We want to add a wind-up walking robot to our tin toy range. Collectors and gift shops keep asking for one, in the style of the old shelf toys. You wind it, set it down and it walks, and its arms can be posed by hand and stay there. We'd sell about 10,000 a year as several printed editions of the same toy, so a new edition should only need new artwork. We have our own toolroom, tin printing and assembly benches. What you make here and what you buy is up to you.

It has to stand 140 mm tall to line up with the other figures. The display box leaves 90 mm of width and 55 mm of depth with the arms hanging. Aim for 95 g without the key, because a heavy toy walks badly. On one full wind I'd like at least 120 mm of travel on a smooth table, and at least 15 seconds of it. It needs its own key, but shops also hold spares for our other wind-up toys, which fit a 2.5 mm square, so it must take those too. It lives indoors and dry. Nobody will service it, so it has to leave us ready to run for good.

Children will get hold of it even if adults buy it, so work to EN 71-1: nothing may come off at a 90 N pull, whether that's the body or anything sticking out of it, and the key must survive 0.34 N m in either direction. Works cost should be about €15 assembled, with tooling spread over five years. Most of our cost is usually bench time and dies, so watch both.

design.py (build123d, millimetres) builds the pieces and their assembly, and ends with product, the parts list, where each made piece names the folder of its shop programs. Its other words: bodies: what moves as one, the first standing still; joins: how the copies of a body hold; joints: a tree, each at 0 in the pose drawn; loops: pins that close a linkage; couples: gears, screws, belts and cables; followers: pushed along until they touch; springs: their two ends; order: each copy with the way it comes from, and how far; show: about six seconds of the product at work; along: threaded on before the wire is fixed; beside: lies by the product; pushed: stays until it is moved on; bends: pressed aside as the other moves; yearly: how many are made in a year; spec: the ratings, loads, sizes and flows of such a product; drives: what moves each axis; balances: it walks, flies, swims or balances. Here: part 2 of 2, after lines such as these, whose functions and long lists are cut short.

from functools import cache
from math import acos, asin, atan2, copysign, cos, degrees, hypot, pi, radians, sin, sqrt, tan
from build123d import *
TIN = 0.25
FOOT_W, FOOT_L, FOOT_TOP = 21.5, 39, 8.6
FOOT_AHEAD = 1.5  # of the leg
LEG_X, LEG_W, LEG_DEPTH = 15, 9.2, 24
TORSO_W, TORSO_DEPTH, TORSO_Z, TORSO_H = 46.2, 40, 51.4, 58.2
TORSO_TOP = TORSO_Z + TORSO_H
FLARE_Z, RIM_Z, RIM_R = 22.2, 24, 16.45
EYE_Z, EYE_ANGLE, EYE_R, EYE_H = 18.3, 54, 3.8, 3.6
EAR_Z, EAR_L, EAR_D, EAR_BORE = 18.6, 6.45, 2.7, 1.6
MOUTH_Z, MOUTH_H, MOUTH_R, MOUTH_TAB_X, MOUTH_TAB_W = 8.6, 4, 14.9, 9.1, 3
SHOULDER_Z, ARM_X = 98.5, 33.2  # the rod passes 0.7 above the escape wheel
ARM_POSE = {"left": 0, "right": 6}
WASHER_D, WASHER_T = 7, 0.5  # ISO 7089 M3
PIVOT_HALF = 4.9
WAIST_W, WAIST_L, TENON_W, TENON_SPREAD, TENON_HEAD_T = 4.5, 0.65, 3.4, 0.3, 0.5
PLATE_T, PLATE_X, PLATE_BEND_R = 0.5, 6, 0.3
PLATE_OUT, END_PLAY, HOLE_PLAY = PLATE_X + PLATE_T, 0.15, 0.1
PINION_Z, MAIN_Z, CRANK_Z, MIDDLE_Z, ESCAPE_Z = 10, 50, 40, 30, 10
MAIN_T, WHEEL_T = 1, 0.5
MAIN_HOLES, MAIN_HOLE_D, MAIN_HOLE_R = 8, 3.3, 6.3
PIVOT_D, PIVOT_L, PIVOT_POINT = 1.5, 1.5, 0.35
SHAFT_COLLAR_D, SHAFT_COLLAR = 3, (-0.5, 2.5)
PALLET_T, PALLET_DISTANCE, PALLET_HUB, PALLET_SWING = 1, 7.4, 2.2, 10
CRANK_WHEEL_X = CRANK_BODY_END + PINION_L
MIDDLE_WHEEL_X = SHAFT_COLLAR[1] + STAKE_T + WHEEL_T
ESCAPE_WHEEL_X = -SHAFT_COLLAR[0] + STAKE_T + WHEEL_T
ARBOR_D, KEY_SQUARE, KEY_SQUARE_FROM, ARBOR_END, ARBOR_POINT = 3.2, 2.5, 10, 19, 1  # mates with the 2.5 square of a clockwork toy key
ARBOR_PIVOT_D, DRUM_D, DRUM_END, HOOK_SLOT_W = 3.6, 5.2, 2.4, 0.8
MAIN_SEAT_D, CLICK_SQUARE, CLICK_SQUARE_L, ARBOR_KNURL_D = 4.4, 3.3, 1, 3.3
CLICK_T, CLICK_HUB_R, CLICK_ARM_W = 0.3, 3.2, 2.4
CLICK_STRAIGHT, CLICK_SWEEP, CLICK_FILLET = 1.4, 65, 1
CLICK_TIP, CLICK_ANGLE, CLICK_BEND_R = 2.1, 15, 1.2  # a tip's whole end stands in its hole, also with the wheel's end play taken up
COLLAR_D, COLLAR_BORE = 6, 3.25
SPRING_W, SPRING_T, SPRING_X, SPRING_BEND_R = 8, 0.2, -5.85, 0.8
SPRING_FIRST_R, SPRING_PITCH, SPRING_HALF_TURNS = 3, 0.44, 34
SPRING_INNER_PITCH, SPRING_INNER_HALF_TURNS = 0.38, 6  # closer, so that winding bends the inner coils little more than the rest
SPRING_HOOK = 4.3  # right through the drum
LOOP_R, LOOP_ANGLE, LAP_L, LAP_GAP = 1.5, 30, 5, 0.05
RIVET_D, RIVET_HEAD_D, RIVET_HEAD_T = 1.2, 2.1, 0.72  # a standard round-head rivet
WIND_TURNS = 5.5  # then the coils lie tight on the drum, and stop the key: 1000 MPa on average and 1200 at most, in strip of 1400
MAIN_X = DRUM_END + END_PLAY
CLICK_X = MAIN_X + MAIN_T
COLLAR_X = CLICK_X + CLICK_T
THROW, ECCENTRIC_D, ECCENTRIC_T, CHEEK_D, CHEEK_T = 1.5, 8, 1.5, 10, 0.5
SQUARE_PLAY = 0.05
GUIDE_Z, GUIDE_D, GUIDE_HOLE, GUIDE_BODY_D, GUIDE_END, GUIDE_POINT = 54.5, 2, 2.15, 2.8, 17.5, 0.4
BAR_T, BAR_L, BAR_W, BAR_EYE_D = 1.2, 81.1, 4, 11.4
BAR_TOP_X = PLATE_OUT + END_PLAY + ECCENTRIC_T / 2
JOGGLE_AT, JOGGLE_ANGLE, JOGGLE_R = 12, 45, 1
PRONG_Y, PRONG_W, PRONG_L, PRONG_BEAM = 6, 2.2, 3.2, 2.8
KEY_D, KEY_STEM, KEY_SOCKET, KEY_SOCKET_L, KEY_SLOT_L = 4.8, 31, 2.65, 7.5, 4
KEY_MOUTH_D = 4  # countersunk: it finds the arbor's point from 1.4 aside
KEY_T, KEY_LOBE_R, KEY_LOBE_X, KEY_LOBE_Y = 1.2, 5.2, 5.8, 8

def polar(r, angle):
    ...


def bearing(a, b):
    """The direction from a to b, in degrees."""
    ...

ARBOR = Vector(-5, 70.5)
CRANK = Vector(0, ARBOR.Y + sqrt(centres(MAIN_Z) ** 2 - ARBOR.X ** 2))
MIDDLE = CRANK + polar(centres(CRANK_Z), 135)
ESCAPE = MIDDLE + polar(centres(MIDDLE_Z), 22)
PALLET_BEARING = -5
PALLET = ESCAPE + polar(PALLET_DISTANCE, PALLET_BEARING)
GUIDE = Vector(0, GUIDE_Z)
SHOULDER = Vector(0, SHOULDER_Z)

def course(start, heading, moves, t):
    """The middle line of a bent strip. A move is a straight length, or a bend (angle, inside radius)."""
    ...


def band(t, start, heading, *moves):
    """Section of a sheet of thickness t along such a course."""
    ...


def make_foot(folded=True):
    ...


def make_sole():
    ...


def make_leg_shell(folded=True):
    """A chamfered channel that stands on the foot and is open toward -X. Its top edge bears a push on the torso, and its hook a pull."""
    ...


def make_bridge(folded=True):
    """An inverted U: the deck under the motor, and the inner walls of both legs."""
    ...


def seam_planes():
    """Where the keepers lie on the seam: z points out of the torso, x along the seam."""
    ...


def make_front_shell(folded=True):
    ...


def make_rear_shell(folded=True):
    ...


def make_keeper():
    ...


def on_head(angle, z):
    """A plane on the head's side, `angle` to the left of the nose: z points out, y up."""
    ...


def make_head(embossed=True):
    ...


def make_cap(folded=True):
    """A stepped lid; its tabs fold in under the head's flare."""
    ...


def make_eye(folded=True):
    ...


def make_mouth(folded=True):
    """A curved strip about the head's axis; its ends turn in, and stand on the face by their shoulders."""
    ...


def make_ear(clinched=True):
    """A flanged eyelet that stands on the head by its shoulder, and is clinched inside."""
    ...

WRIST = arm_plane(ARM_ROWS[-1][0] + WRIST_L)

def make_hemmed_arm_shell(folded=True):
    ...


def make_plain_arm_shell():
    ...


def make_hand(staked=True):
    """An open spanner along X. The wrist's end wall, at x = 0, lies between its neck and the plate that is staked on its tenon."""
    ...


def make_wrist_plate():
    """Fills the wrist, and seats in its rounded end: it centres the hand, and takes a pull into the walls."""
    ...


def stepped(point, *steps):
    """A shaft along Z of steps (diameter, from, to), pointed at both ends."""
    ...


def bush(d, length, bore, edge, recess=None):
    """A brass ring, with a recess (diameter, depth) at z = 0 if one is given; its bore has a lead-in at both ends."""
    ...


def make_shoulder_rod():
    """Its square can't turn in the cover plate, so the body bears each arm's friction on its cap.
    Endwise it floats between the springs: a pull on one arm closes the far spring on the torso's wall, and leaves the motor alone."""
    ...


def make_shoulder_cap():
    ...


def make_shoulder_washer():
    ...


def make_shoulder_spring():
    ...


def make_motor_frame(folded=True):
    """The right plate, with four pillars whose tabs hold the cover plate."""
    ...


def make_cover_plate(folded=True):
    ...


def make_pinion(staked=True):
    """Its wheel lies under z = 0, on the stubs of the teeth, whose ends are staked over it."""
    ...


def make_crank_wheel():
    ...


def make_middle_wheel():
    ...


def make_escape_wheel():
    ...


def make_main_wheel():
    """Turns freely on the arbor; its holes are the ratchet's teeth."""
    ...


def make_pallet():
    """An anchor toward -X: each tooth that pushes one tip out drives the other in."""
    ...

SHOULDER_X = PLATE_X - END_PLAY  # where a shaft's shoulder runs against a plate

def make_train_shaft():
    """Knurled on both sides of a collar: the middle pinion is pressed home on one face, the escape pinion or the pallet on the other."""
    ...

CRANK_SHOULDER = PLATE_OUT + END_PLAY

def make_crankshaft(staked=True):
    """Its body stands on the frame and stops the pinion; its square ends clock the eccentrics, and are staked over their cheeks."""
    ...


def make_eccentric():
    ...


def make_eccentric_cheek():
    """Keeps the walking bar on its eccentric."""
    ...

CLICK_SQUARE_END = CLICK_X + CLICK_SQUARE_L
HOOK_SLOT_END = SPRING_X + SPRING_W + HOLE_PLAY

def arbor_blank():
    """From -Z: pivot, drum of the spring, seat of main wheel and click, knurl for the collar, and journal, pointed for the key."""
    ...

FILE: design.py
def make_arbor():
    """With a square for the click, and the square of 2.5 that a toy key fits.
    The spring's end slides into the slit drum from the pivot, and the frame shuts it in."""
    blank = arbor_blank()
    with BuildPart() as arbor:
        add(blank)
        for square, start, end in ((CLICK_SQUARE, CLICK_X, CLICK_SQUARE_END), (KEY_SQUARE, KEY_SQUARE_FROM, ARBOR_END)):
            with BuildSketch(Plane.XY.offset(start)):
                Circle(DRUM_D)
                Rectangle(square, square, mode=Mode.SUBTRACT)
            extrude(amount=end - start, mode=Mode.SUBTRACT)
        with Locations((0, 0, HOOK_SLOT_END)):
            Box(2 * DRUM_D, HOOK_SLOT_W, 2 * SPRING_W, align=(Align.CENTER, Align.CENTER, Align.MAX), mode=Mode.SUBTRACT)
    return arbor.part


CLICK_REACH = sqrt((MAIN_HOLE_D / 2) ** 2 - (CLICK_ARM_W / 2) ** 2) - 0.02  # to the hole's edge, from its middle
CLICK_KNEE = CLICK_REACH - CLICK_TIP * cos(radians(CLICK_ANGLE)) - (CLICK_BEND_R + CLICK_T) * sin(radians(CLICK_ANGLE))


def click_outline(end):
    """The click's flat part, with its arms as far as y = end. Each curves back round the hub to a spoke."""
    run = (MAIN_HOLE_R, end), -90, [end + CLICK_STRAIGHT, (-CLICK_SWEEP, MAIN_HOLE_R - CLICK_ARM_W / 2)]
    arm, heel = band(CLICK_ARM_W, *run[:2], *run[2]), course(*run, CLICK_ARM_W)[1]
    with BuildSketch() as click:
        Circle(CLICK_HUB_R)
        with PolarLocations(0, 2):
            add(arm)
            SlotCenterPoint(heel / 2, heel, CLICK_ARM_W)
        fillet(click.vertices().filter_by(lambda v: hypot(v.X, v.Y) < MAIN_HOLE_R and abs(v.Y) > 1.2 * CLICK_STRAIGHT), CLICK_FILLET)
        Rectangle(CLICK_SQUARE + SQUARE_PLAY, CLICK_SQUARE + SQUARE_PLAY, mode=Mode.SUBTRACT)
    return click.sketch


def make_click():
    """Two spring arms: their tips push the main wheel round, and ramp out of its holes while the key winds."""
    flat = click_outline(CLICK_KNEE)
    tip = band(CLICK_T, (CLICK_KNEE, CLICK_T / 2), 0, (-CLICK_ANGLE, CLICK_BEND_R), CLICK_TIP)
    with BuildPart() as click:
        with BuildSketch():
            add(flat)
        extrude(amount=CLICK_T)
        with BuildSketch(*[Plane((s * MAIN_HOLE_R, 0, 0), x_dir=(0, s, 0), z_dir=(s, 0, 0)) for s in (1, -1)]):
            add(tip)
        extrude(amount=CLICK_ARM_W / 2, both=True)
    return click.part


def make_collar():
    """Recessed over the click's square, and pressed home on its end."""
    return bush(COLLAR_D, SHOULDER_X - COLLAR_X, COLLAR_BORE, 0.2, (MAIN_SEAT_D + HOLE_PLAY, CLICK_SQUARE_END - COLLAR_X))


def meshing(angle, teeth, at, other_teeth, other_at):
    """Where a tooth of the other wheel stands, if one of this wheel stands at `angle`."""
    line = bearing(at, other_at)
    return (line + 180 + 180 / other_teeth - (angle - line) * teeth / other_teeth) % (360 / other_teeth)


ESCAPE_ANGLE = PALLET_BEARING
MIDDLE_ANGLE = meshing(ESCAPE_ANGLE, PINION_Z, ESCAPE, MIDDLE_Z, MIDDLE)
CRANK_ANGLE = meshing(MIDDLE_ANGLE, PINION_Z, MIDDLE, CRANK_Z, CRANK)
ARBOR_ANGLE = meshing(CRANK_ANGLE, PINION_Z, CRANK, MAIN_Z, ARBOR)


LOOP_SLOPE = ((LOOP_R + SPRING_T / 2) * (1 + cos(radians(LOOP_ANGLE))) - (SPRING_BEND_R + SPRING_T / 2) * (1 - cos(radians(LOOP_ANGLE)))
              - SPRING_T - LAP_GAP) / sin(radians(LOOP_ANGLE))
LOOP_MOVES = [(180 + LOOP_ANGLE, LOOP_R), LOOP_SLOPE, (-LOOP_ANGLE, SPRING_BEND_R), LAP_L]
RIVET_GRIP = 2 * SPRING_T + LAP_GAP


# Of each half turn, and of the arc that leads out to the tail
SPRING_RADII = [SPRING_FIRST_R + (k * SPRING_PITCH - min(k, SPRING_INNER_HALF_TURNS) * (SPRING_PITCH - SPRING_INNER_PITCH)) / 2
                for k in range(SPRING_HALF_TURNS + 1)]


def mainspring_course():
    """Start, heading and moves about the arbor: the leg through the drum, the coils, the tail, its loop round the guide rod, and the lap."""
    small, leg = SPRING_BEND_R + SPRING_T / 2, -SPRING_T / 2
    lean = degrees(asin((leg + small) / (SPRING_FIRST_R - small)))
    knee = (SPRING_FIRST_R - small) * cos(radians(lean))
    start = Vector(knee - SPRING_HOOK, leg).rotate(Axis.Z, ARBOR_ANGLE)
    moves = [SPRING_HOOK, (90 + lean, SPRING_BEND_R), *[(180, r - SPRING_T / 2) for r in SPRING_RADII[:-1]]]
    last, heading = SPRING_RADII[-1], ARBOR_ANGLE + 90 + lean + 180 * SPRING_HALF_TURNS
    centre, post = course(start, ARBOR_ANGLE, moves, SPRING_T)[1] + polar(last, heading + 90), GUIDE - ARBOR
    slant = asin((last - LOOP_R - SPRING_T / 2) / (post - centre).length)
    moves += [((bearing(centre, post) + degrees(slant) - heading) % 360, last - SPRING_T / 2),
              (post - centre).length * cos(slant), *LOOP_MOVES]
    return start, ARBOR_ANGLE, moves


def rivet_plane():
    """In the middle of the lap, between the two layers of the strip; z points away from the coils."""
    start, heading, moves = mainspring_course()
    at = course(start, heading, [*moves[:-1], LAP_L / 2], SPRING_T)[1]
    heading += sum(move[0] for move in moves if isinstance(move, tuple))
    out = polar(1, heading + 90)
    return Plane(at + out * (SPRING_T + LAP_GAP) / 2 + Vector(0, 0, SPRING_W / 2), x_dir=(0, 0, 1), z_dir=out)


def make_mainspring():
    start, heading, moves = mainspring_course()
    section, rivet = band(SPRING_T, start, heading, *moves), rivet_plane()
    with BuildPart() as spring:
        with BuildSketch():
            add(section)
        extrude(amount=SPRING_W)
        with Locations(rivet.location):
            Cylinder((RIVET_D + HOLE_PLAY) / 2, 2 * RIVET_GRIP, mode=Mode.SUBTRACT)
    return spring.part


def make_spring_rivet():
    """Closes the loop, so that a hand at the winding stop can't pull it off the guide rod."""
    with BuildPart() as rivet:
        with BuildSketch(Plane.XZ):
            with BuildLine():
                rim, crown = (RIVET_HEAD_D / 2, 0), (0, RIVET_HEAD_T)
                Polyline((0, -RIVET_GRIP / 2), (RIVET_D / 2, -RIVET_GRIP / 2), (RIVET_D / 2, 0), rim)
                TangentArc(crown, rim, tangent=(1, 0))
                Line(crown, (0, -RIVET_GRIP / 2))
            make_face()
        revolve(axis=Axis.Z)
        mirror(about=Plane.XY.offset(-RIVET_GRIP / 2))
    return rivet.part


# ---------------------------------------------------------------- Walking gear

GUIDE_DROP = CRANK.Y - GUIDE_Z
BAR_TILT = degrees(atan2(THROW, GUIDE_DROP))
JOGGLE_RUN = (LEG_X - BAR_TOP_X - (2 * JOGGLE_R + BAR_T) * (1 - cos(radians(JOGGLE_ANGLE)))) / sin(radians(JOGGLE_ANGLE))
JOGGLE_DROP = JOGGLE_RUN * cos(radians(JOGGLE_ANGLE)) + (2 * JOGGLE_R + BAR_T) * sin(radians(JOGGLE_ANGLE))


def bar_outline(stretch=0):
    """The bar hanging from its eye; the flat blank is `stretch` longer in the joggle."""
    with BuildSketch() as bar:
        Circle(BAR_EYE_D / 2)
        Rectangle(BAR_W, BAR_L + stretch - PRONG_L, align=(Align.CENTER, Align.MAX))
        with Locations((0, -GUIDE_DROP - stretch)):
            SlotCenterToCenter(2 * THROW + 1, BAR_W + GUIDE_HOLE, rotation=90)
        with Locations((0, -BAR_L - stretch)):
            with Locations((0, PRONG_L + PRONG_BEAM / 2)):
                RectangleRounded(2 * PRONG_Y + PRONG_W, PRONG_BEAM, 1)
            with GridLocations(2 * PRONG_Y, 0, 2, 1):
                RectangleRounded(PRONG_W, PRONG_L + PRONG_BEAM, 1, align=(Align.CENTER, Align.MIN))
        fillet(bar.vertices().filter_by(lambda v: abs(abs(v.X) - BAR_W / 2) < 0.01), 1)
        Circle((ECCENTRIC_D + HOLE_PLAY) / 2, mode=Mode.SUBTRACT)
        with Locations((0, -GUIDE_DROP - stretch)):
            SlotCenterToCenter(2 * THROW + 0.4, GUIDE_HOLE, rotation=90, mode=Mode.SUBTRACT)
    return bar.sketch


def make_walking_bar():
    """Rides on an eccentric and slides on the guide rod; joggled out toward +Z to hang inside the leg."""
    outline = bar_outline()
    side = band(BAR_T, (BAR_EYE_D, 0), 180, BAR_EYE_D + JOGGLE_AT, (-JOGGLE_ANGLE, JOGGLE_R), JOGGLE_RUN, (JOGGLE_ANGLE, JOGGLE_R), BAR_L)
    with BuildPart() as bar:
        with BuildSketch(Plane.YZ):
            add(side)
        extrude(amount=2 * PRONG_Y, both=True)
        with BuildSketch():
            add(outline)
        extrude(amount=LEG_X, both=True, mode=Mode.INTERSECT)
    return bar.part


def make_guide_rod():
    """A pillar between the plates, round which the mainspring is looped; its shoulders lead the loop on, and the walking bars slide on its ends."""
    shaft = stepped(GUIDE_POINT, (GUIDE_D, -GUIDE_END, GUIDE_END), (GUIDE_BODY_D, -PLATE_X, PLATE_X))
    with BuildPart() as rod:
        add(shaft)
        chamfer(rod.edges().filter_by(GeomType.CIRCLE).group_by(SortBy.RADIUS)[-1], PIVOT_POINT)
    return rod.part


# ---------------------------------------------------------------- Key

def key_blank():
    with BuildPart() as blank:
        Cylinder(KEY_D / 2, KEY_STEM, align=(Align.CENTER, Align.CENTER, Align.MIN))
        fillet(blank.edges().filter_by(GeomType.CIRCLE), 0.3)
        Cone(KEY_MOUTH_D / 2, 0, KEY_MOUTH_D / 2, align=(Align.CENTER, Align.CENTER, Align.MIN), mode=Mode.SUBTRACT)
    return blank.part


def make_key_stem():
    """A closed socket for the arbor's square at z = 0, and a slot for the bow at the other end."""
    blank = key_blank()
    with BuildPart() as stem:
        add(blank)
        Box(KEY_SOCKET, KEY_SOCKET, 2 * KEY_SOCKET_L, mode=Mode.SUBTRACT)
        with Locations((0, 0, KEY_STEM)):
            Box(2 * KEY_D, KEY_T + HOLE_PLAY / 2, 2 * KEY_SLOT_L, mode=Mode.SUBTRACT)
    return stem.part


def make_key_bow():
    """Two lobes; its root, at y = 0, stands on the floor of the stem's slot."""
    root, flank = KEY_D / 2 + 1, KEY_LOBE_X + 3
    with BuildPart() as bow:
        with BuildSketch() as outline:
            Polygon((-root, 0), (root, 0), (flank, KEY_LOBE_Y / 2), (KEY_LOBE_X, KEY_LOBE_Y + 2), (-KEY_LOBE_X, KEY_LOBE_Y + 2),
                    (-flank, KEY_LOBE_Y / 2), align=None)
            with Locations((0, KEY_LOBE_Y)), GridLocations(2 * KEY_LOBE_X, 0, 2, 1):
                Circle(KEY_LOBE_R)
            fillet(outline.vertices().filter_by(lambda v: abs(v.X) < root + 0.1), 0.6)
        extrude(amount=KEY_T / 2, both=True)
    return bow.part


# ---------------------------------------------------------------- Assembly

def across(x, at=Vector(), angle=0, way=1):
    """A place on an axis that runs left to right through (y, z) = at; way = -1 turns the piece to face the right."""
    return Plane.YZ.location * Pos(at.X, at.Y, x) * Rot(0, 0, angle) * Rot(0 if way > 0 else 180, 0, 0)


def both(place):
    """A place on the left, and the same turned round to the right."""
    return [place, Rot(0, 0, 180) * place]


TORSO, HEAD = Pos(0, 0, TORSO_Z), Pos(0, 0, TORSO_TOP)
LEFT_ARM = Pos(ARM_X, 0, SHOULDER_Z) * Rot(ARM_POSE["left"], 0, 0)
RIGHT_ARM = Pos(-ARM_X, 0, SHOULDER_Z) * Rot(ARM_POSE["right"], 0, 0)
HAND = Plane(WRIST.origin, x_dir=WRIST.z_dir, z_dir=(-1, 0, 0)).location
TRAIN = [across(CRANK_WHEEL_X, CRANK, CRANK_ANGLE, -1), across(MIDDLE_WHEEL_X, MIDDLE, MIDDLE_ANGLE), across(ESCAPE_WHEEL_X, ESCAPE, ESCAPE_ANGLE)]
WRIST_PLATE = WRIST.offset(-WAIST_L).location
RIVET = across(SPRING_X, ARBOR) * rivet_plane().offset(RIVET_GRIP / 2).location
KEY_LEAN = degrees(asin((KEY_D - KEY_T) / 2 / (KEY_LOBE_X + KEY_LOBE_R)))
KEY = Pos(LEG_X, FOOT_L / 2, KEY_D / 2) * Rot(0, KEY_LEAN, 0)

if __name__ == "__main__":
    foot, sole, leg_shell, keeper, eye, ear = make_foot(), make_sole(), make_leg_shell(), make_keeper(), make_eye(), make_ear()
    hemmed, plain, hand, wrist_plate = make_hemmed_arm_shell(), make_plain_arm_shell(), make_hand(), make_wrist_plate()
    washer, coil, shoulder_cap = make_shoulder_washer(), make_shoulder_spring(), make_shoulder_cap()
    pinion, shaft, eccentric, cheek, bar = make_pinion(), make_train_shaft(), make_eccentric(), make_eccentric_cheek(), make_walking_bar()
    assembly = Compound(children=[
        Pos(0, 0, FOOT_TOP) * make_bridge(),  # Bridge-1
        *[place * leg_shell for place in both(Pos(LEG_X, 0, FOOT_TOP))],  # Leg shell
        *[Pos(s * LEG_X, -FOOT_AHEAD, 0) * foot for s in (1, -1)],  # Foot
        *[Pos(s * LEG_X, -FOOT_AHEAD, TIN) * sole for s in (1, -1)],  # Sole
        TORSO * make_front_shell(),  # Front shell-1
        TORSO * Rot(0, 0, 180) * make_rear_shell(),  # Rear shell-1
        *[TORSO * plane.location * keeper for plane in seam_planes()],  # Seam keeper

        HEAD * make_head(),  # Head-1
        HEAD * Pos(0, 0, RIM_Z) * make_cap(),  # Cap-1
        *[HEAD * on_head(s * EYE_ANGLE, EYE_Z).location * eye for s in (1, -1)],  # Eye
        *[HEAD * on_head(s * 90, EAR_Z).location * ear for s in (1, -1)],  # Ear
        HEAD * Pos(0, 0, MOUTH_Z) * make_mouth(),  # Mouth-1
        LEFT_ARM * hemmed,  # Left arm outer shell-1
        LEFT_ARM * plain,  # Left arm inner shell-1
        RIGHT_ARM * hemmed,  # Right arm inner shell-1
        RIGHT_ARM * plain,  # Right arm outer shell-1
        *[arm * HAND * hand for arm in (LEFT_ARM, RIGHT_ARM)],  # Hand
        *[arm * WRIST_PLATE * wrist_plate for arm in (LEFT_ARM, RIGHT_ARM)],  # Wrist plate
        across(0, SHOULDER) * make_shoulder_rod(),  # Shoulder rod-1
        *[place * washer for place in both(across(TORSO_W / 2, SHOULDER))],  # Shoulder washer
        *[place * coil for place in both(across(TORSO_W / 2 + WASHER_T, SHOULDER))],  # Shoulder spring
        *[place * shoulder_cap for place in both(across(ARM_X + PIVOT_HALF, SHOULDER))],  # Shoulder cap
        across(-PLATE_OUT) * make_motor_frame(),  # Motor frame-1
        across(PLATE_X) * make_cover_plate(),  # Cover plate-1
        across(0, ARBOR, ARBOR_ANGLE) * make_arbor(),  # Arbor-1
        across(SPRING_X, ARBOR) * make_mainspring(),  # Mainspring-1
        RIVET * make_spring_rivet(),  # Spring rivet-1
        across(MAIN_X, ARBOR, ARBOR_ANGLE) * make_main_wheel(),  # Main wheel-1
        across(CLICK_X, ARBOR, ARBOR_ANGLE) * make_click(),  # Click-1
        across(COLLAR_X, ARBOR) * make_collar(),  # Collar-1
        across(0, CRANK) * make_crankshaft(),  # Crankshaft-1
        *[across(0, at, way=way) * shaft for at, way in ((MIDDLE, 1), (ESCAPE, -1), (PALLET, -1))],  # Train shaft
        *[place * pinion for place in TRAIN],  # Pinion
        TRAIN[0] * make_crank_wheel(),  # Crank wheel-1
        TRAIN[1] * make_middle_wheel(),  # Middle wheel-1
        TRAIN[2] * make_escape_wheel(),  # Escape wheel-1
        across(PALLET_T / 2 - SHAFT_COLLAR[0], PALLET, PALLET_BEARING) * make_pallet(),  # Pallet-1
        *[place * eccentric for place in both(across(CRANK_SHOULDER, CRANK))],  # Eccentric
        *[place * cheek for place in both(across(CRANK_SHOULDER + ECCENTRIC_T, CRANK))],  # Eccentric cheek
        *[place * bar for place in both(across(BAR_TOP_X, CRANK + Vector(THROW, 0), -BAR_TILT))],  # Walking bar
        across(0, GUIDE) * make_guide_rod(),  # Guide rod-1
        KEY * Rot(-90, 0, 0) * make_key_stem(),  # Key stem-1
        KEY * Pos(0, KEY_STEM - KEY_SLOT_L, 0) * make_key_bow(),  # Key bow-1
    ])

LEFT, RIGHT, FRONT, BACK, UP, DOWN = [1, 0, 0], [-1, 0, 0], [0, -1, 0], [0, 1, 0], [0, 0, 1], [0, 0, -1]
STEEL_E, EFFICIENCY = 206000, 0.85
SPRING_L = pi * sum(SPRING_RADII)  # of the coils
SPRING_RATE = STEEL_E * SPRING_W * SPRING_T ** 3 / 12 / SPRING_L * 2 * pi / 1000  # N m a turn
CRANK_TORQUE = round(SPRING_RATE * WIND_TURNS * PINION_Z / MAIN_Z * EFFICIENCY, 3)  # fully wound
TRAIN_RATIO = MAIN_Z * CRANK_Z * MIDDLE_Z / PINION_Z ** 3
TOY_PULL, KEY_TORQUE = 90, 0.34  # N on a small part, and N m on the key: what a child's hand gives


def point(x, at):
    return [x, at.X, at.Y]


def hinge(name, on, moves, x, at, **more):
    return {"name": name, "type": "hinge", "on": on, "moves": moves, "at": point(x, at), "axis": LEFT, **more}


def made(folder, material, finish, **more):
    return {"folder": folder, "material": material, "finish": finish, **more}


def tin(folder, colour, **more):
    return made(folder, "steel DC01", colour + " paint", **more)


def put(copy, way=None, travel=20):
    return {"put": [copy], "from": list(way), "travel": travel} if way else {"put": [copy]}


def group(name, *steps):
    return {"group": name, "steps": list(steps)}


SET = {"set": True}
product = {
    "name": "Wind-up tin toy robot",
    "yearly": 10000,
    "pieces": {
        "Bridge": tin("bridge", "#ee93ae", **SET),
        "Leg shell": tin("leg_shell", "#dc8fa5", **SET),
        "Foot": tin("foot", "#cf2f42", **SET),
        "Sole": made("sole", "steel DC01", "tin plated steel"),
        "Front shell": tin("front_shell", "#d9a41a", **SET),
        "Rear shell": tin("rear_shell", "#d9a41a", **SET),
        "Seam keeper": made("seam_keeper", "steel DC01", "tin plated steel"),
        "Head": tin("head", "#b5aaa2"),
        "Cap": tin("cap", "#4f9be6", **SET),
        "Eye": tin("eye", "#2b2f8f", **SET),
        "Ear": made("ear", "brass C260", "brass", **SET),
        "Mouth": tin("mouth", "#e4e6f5", **SET),
        "Left arm outer shell": tin("hemmed_arm_shell", "#c39a6b", **SET),
        "Left arm inner shell": tin("plain_arm_shell", "#c39a6b"),
        "Right arm inner shell": tin("hemmed_arm_shell", "#2f83d0", **SET),
        "Right arm outer shell": tin("plain_arm_shell", "#2f83d0"),
        "Hand": made("hand", "steel DC01", "nickel steel", **SET),
        "Wrist plate": made("wrist_plate", "steel DC01", "zinc steel"),
        "Shoulder rod": made("shoulder_rod", "cold-heading steel C10C", "nickel steel"),
        "Shoulder washer": {"bought": "washer ISO 7089 M3", "material": "steel", "finish": "nickel steel", "grams": 0.12},
        "Shoulder spring": made("shoulder_spring", "spring steel", "nickel steel"),
        "Shoulder cap": made("shoulder_cap", "brass C260", "brass"),
        "Motor frame": made("motor_frame", "steel DC01", "zinc steel", **SET),
        "Cover plate": made("cover_plate", "steel DC01", "zinc steel", **SET),
        "Arbor": made("arbor", "cold-heading steel C10C", "zinc steel"),
        "Mainspring": made("mainspring", "spring steel", "blackened steel", flexible=True),
        "Spring rivet": {"bought": "RIVET 1.2x0.45"},
        "Main wheel": made("main_wheel", "structural steel S355", "zinc steel"),
        "Click": made("click", "spring steel", "blackened steel", flexible=True),
        "Collar": made("collar", "brass C260", "brass"),
        "Crankshaft": made("crankshaft", "cold-heading steel C10C", "zinc steel", **SET),
        "Train shaft": made("train_shaft", "cold-heading steel C10C", "zinc steel"),
        "Pinion": made("pinion", "brass C260", "brass", **SET),
        "Crank wheel": made("crank_wheel", "steel DC01", "zinc steel"),
        "Middle wheel": made("middle_wheel", "steel DC01", "zinc steel"),
        "Escape wheel": made("escape_wheel", "steel DC01", "zinc steel"),
        "Pallet": made("pallet", "brass C260", "brass"),
        "Eccentric": made("eccentric", "brass C260", "brass"),
        "Eccentric cheek": made("eccentric_cheek", "steel DC01", "zinc steel"),
        "Walking bar": made("walking_bar", "steel DC01", "zinc steel"),
        "Guide rod": made("guide_rod", "cold-heading steel C10C", "zinc steel"),
        "Key stem": made("key_stem", "cold-heading steel C10C", "nickel steel"),
        "Key bow": made("key_bow", "steel DC01", "nickel steel"),
    },
    "bodies": {
        "body": ["Bridge-1"],
        "left arm": ["Left arm outer shell-1", "Left arm inner shell-1", "Hand-1", "Wrist plate-1"],
        "right arm": ["Right arm inner shell-1", "Right arm outer shell-1", "Hand-2", "Wrist plate-2"],
        "main wheel": ["Main wheel-1"],
        "arbor": ["Arbor-1", "Click-1", "Collar-1"],
        "crank": ["Crankshaft-1", "Pinion-1", "Crank wheel-1", "Eccentric-1", "Eccentric-2", "Eccentric cheek-1", "Eccentric cheek-2"],
        "middle": ["Train shaft-1", "Pinion-2", "Middle wheel-1"],
        "escape": ["Train shaft-2", "Pinion-3", "Escape wheel-1"],
        "pallet": ["Train shaft-3", "Pallet-1"],
        "left bar": ["Walking bar-1"],
        "right bar": ["Walking bar-2"],
    },
    "joins": [
        ["Motor frame-1", "Cover plate-1", "stake"], ["Motor frame-1", "Bridge-1", "stake"], ["Cover plate-1", "Bridge-1", "stake"],
        *[[a, b, "stake"] for n in (1, 2) for a, b in (
            (f"Leg shell-{n}", "Bridge-1"), (f"Leg shell-{n}", f"Foot-{n}"), ("Bridge-1", f"Foot-{n}"), (f"Foot-{n}", f"Sole-{n}"),
            (f"Eye-{n}", "Head-1"), (f"Ear-{n}", "Head-1"), (f"Hand-{n}", f"Wrist plate-{n}"), ("Crankshaft-1", f"Eccentric cheek-{n}"))],
        *[[shell, held, "stake"] for shell in ("Front shell-1", "Rear shell-1") for held in ("Head-1", *(f"Seam keeper-{n}" for n in range(1, 7)))],
        ["Cap-1", "Head-1", "stake"], ["Mouth-1", "Head-1", "stake"],
        ["Left arm outer shell-1", "Left arm inner shell-1", "crimp"], ["Right arm inner shell-1", "Right arm outer shell-1", "crimp"],
        ["Pinion-1", "Crank wheel-1", "stake"], ["Pinion-2", "Middle wheel-1", "stake"], ["Pinion-3", "Escape wheel-1", "stake"],
        ["Pinion-1", "Crankshaft-1", "press"], ["Pinion-2", "Train shaft-1", "press"], ["Pinion-3", "Train shaft-2", "press"],
        ["Pallet-1", "Train shaft-3", "press"], ["Collar-1", "Arbor-1", "press"],
        ["Shoulder cap-1", "Shoulder rod-1", "press"], ["Shoulder cap-2", "Shoulder rod-1", "press"], ["Key stem-1", "Key bow-1", "weld"],
    ],
    "joints": [
        hinge("left shoulder", "body", "left arm", ARM_X, SHOULDER, holds_by=["Shoulder spring-1", "Left arm inner shell-1"]),
        hinge("right shoulder", "body", "right arm", -ARM_X, SHOULDER, holds_by=["Shoulder spring-2", "Right arm inner shell-1"]),
        hinge("run", "body", "main wheel", MAIN_X + MAIN_T / 2, ARBOR),
        hinge("wind", "main wheel", "arbor", MAIN_X + MAIN_T / 2, ARBOR),
        hinge("crank", "body", "crank", 0, CRANK, lifted=True),
        hinge("middle", "body", "middle", 0, MIDDLE),
        hinge("escape", "body", "escape", 0, ESCAPE, lifted=True),
        hinge("pallet", "body", "pallet", 0, PALLET, range=[-PALLET_SWING, PALLET_SWING]),  # until a tip meets the escape wheel's root
        hinge("left bar", "crank", "left bar", BAR_TOP_X, CRANK + Vector(THROW, 0)),
        hinge("right bar", "crank", "right bar", -BAR_TOP_X, CRANK - Vector(THROW, 0)),
    ],
    "loops": [{"type": "slot", "between": [name, "body"], "at": point(s * LEG_X, GUIDE), "axis": LEFT, "along": [0, s * THROW, GUIDE_DROP]}
              for name, s in (("left bar", 1), ("right bar", -1))],
    # The power goes from the main wheel to the escape wheel; the couples are listed the other way, from the wheel that sets the pace
    "couples": [
        {"follows": "middle", "drive": "escape", "ratio": -PINION_Z / MIDDLE_Z, "between": ["Middle wheel-1", "Pinion-3"]},
        {"follows": "crank", "drive": "middle", "ratio": -PINION_Z / CRANK_Z, "between": ["Crank wheel-1", "Pinion-2"]},
        {"follows": "run", "drive": "crank", "ratio": -PINION_Z / MAIN_Z, "between": ["Main wheel-1", "Pinion-1"]},
    ],
    "followers": [{"joint": "pallet", "between": ["Pallet-1", "Escape wheel-1"], "pushed": True}],
    "bends": [["Click-1", "Main wheel-1"], ["Mainspring-1", "Arbor-1"]],
    "springs": [{"copy": "Mainspring-1", "from": ["body", point(SPRING_X + SPRING_W / 2, GUIDE)],
                 "to": ["arbor", point(SPRING_X + SPRING_W / 2, ARBOR + mainspring_course()[0])]}],
    # The arms are posed by hand; the mainspring is the only supply and the only motor.
    # It turns the crank through arbor, click and main wheel; rated is half wound, peak and speed are fully wound
    "drives": [{"joint": "crank", "by": ["Mainspring-1", "Main wheel-1"], "rated": CRANK_TORQUE / 2, "peak": CRANK_TORQUE, "speed": 680}],
    "balances": True,  # it walks: the prongs lift each side in turn
    "beside": ["Key stem-1", "Key bow-1"],
    "order": [
        group("spring", put("Mainspring-1"), put("Spring rivet-1", RIVET.z_axis.direction, 5)),
        group("arbor", put("Arbor-1"), put("Main wheel-1", LEFT), put("Click-1", LEFT), put("Collar-1", LEFT), put("@spring", RIGHT)),
        group("crank", put("Pinion-1"), put("Crank wheel-1", LEFT), put("Crankshaft-1", RIGHT)),
        group("middle", put("Pinion-2"), put("Middle wheel-1", RIGHT), put("Train shaft-1", RIGHT)),
        group("escape", put("Pinion-3"), put("Escape wheel-1", RIGHT), put("Train shaft-2", RIGHT)),
        group("pallet", put("Pallet-1"), put("Train shaft-3", RIGHT)),
        # The frame lies in a nest that holds each pivot upright. The cover finds arbor, guide rod, crankshaft, tabs and pivots one after another
        group("motor", put("Motor frame-1"), put("Guide rod-1", LEFT, 35),
              *[put("@" + name, LEFT, 30) for name in ("arbor", "escape", "pallet", "middle", "crank")],
              put("Cover plate-1", LEFT, 25), put("Shoulder rod-1", LEFT, 70),
              *[put(f"{name}-{n}", side) for n, side in ((1, LEFT), (2, RIGHT)) for name in ("Eccentric", "Walking bar", "Eccentric cheek")]),
        group("head", put("Head-1"), put("Mouth-1", FRONT, 10),
              *[put(f"{name}-{n}", on_head(s * angle, 0).z_dir, 10) for n, s in ((1, 1), (2, -1)) for name, angle in (("Eye", EYE_ANGLE), ("Ear", 90))]),
        *[group(f"hand {n}", put(f"Hand-{n}"), put(f"Wrist plate-{n}", -(arm * WRIST_PLATE).z_axis.direction, 8))
          for n, arm in ((1, LEFT_ARM), (2, RIGHT_ARM))],
        group("key", put("Key stem-1"), put("Key bow-1", BACK, 10)),
        group("left arm", put("Left arm outer shell-1"), put("@hand 1", RIGHT), put("Left arm inner shell-1", RIGHT)),
        group("right arm", put("Right arm inner shell-1"), put("@hand 2", RIGHT), put("Right arm outer shell-1", RIGHT)),
        put("Bridge-1"), put("@motor", UP, 60),
        *[put(f"{name}-{n}", way) for n, side in ((1, LEFT), (2, RIGHT)) for name, way in (("Leg shell", side), ("Foot", DOWN), ("Sole", DOWN))],
        put("Front shell-1", FRONT, 30), put("Rear shell-1", BACK, 30),
        *[put(f"Seam keeper-{n}", plane.z_dir, 8) for n, plane in enumerate(seam_planes(), 1)],
        put("@head", UP), put("Cap-1", UP),
        *[put(name, side, 30) for n, arm, side in ((1, "@left arm", LEFT), (2, "@right arm", RIGHT))
          for name in (f"Shoulder washer-{n}", f"Shoulder spring-{n}", arm, f"Shoulder cap-{n}")],
        put("@key", UP),
    ],
    "show": [
        {"move": {"left shoulder": -100, "right shoulder": 30}, "seconds": 1},
        {"move": {"wind": -360}, "seconds": 1.2},
        {"move": {"escape": -360 * TRAIN_RATIO - 360 / ESCAPE_Z, "left shoulder": 20, "right shoulder": -70}, "seconds": 2.8, "steady": True},
        {"move": {"left shoulder": 0, "right shoulder": 0}, "seconds": 1},
    ],
    "spec": {"size": [None, None, 140], "grams": 95,
             "loads": [{"joint": "wind", "newton_metres": KEY_TORQUE},
                       *[{"on": copy, "newtons": TOY_PULL, "way": list(way)} for copy, way in (
                           ("Ear-1", LEFT), ("Eye-1", on_head(EYE_ANGLE, 0).z_dir), ("Hand-1", WRIST.z_dir), ("Shoulder cap-1", LEFT))],
                       {"on": "Front shell-1", "newtons": TOY_PULL, "way": UP, "at": [0, -TORSO_DEPTH / 2, TORSO_Z + TORSO_H / 2]}]},
}
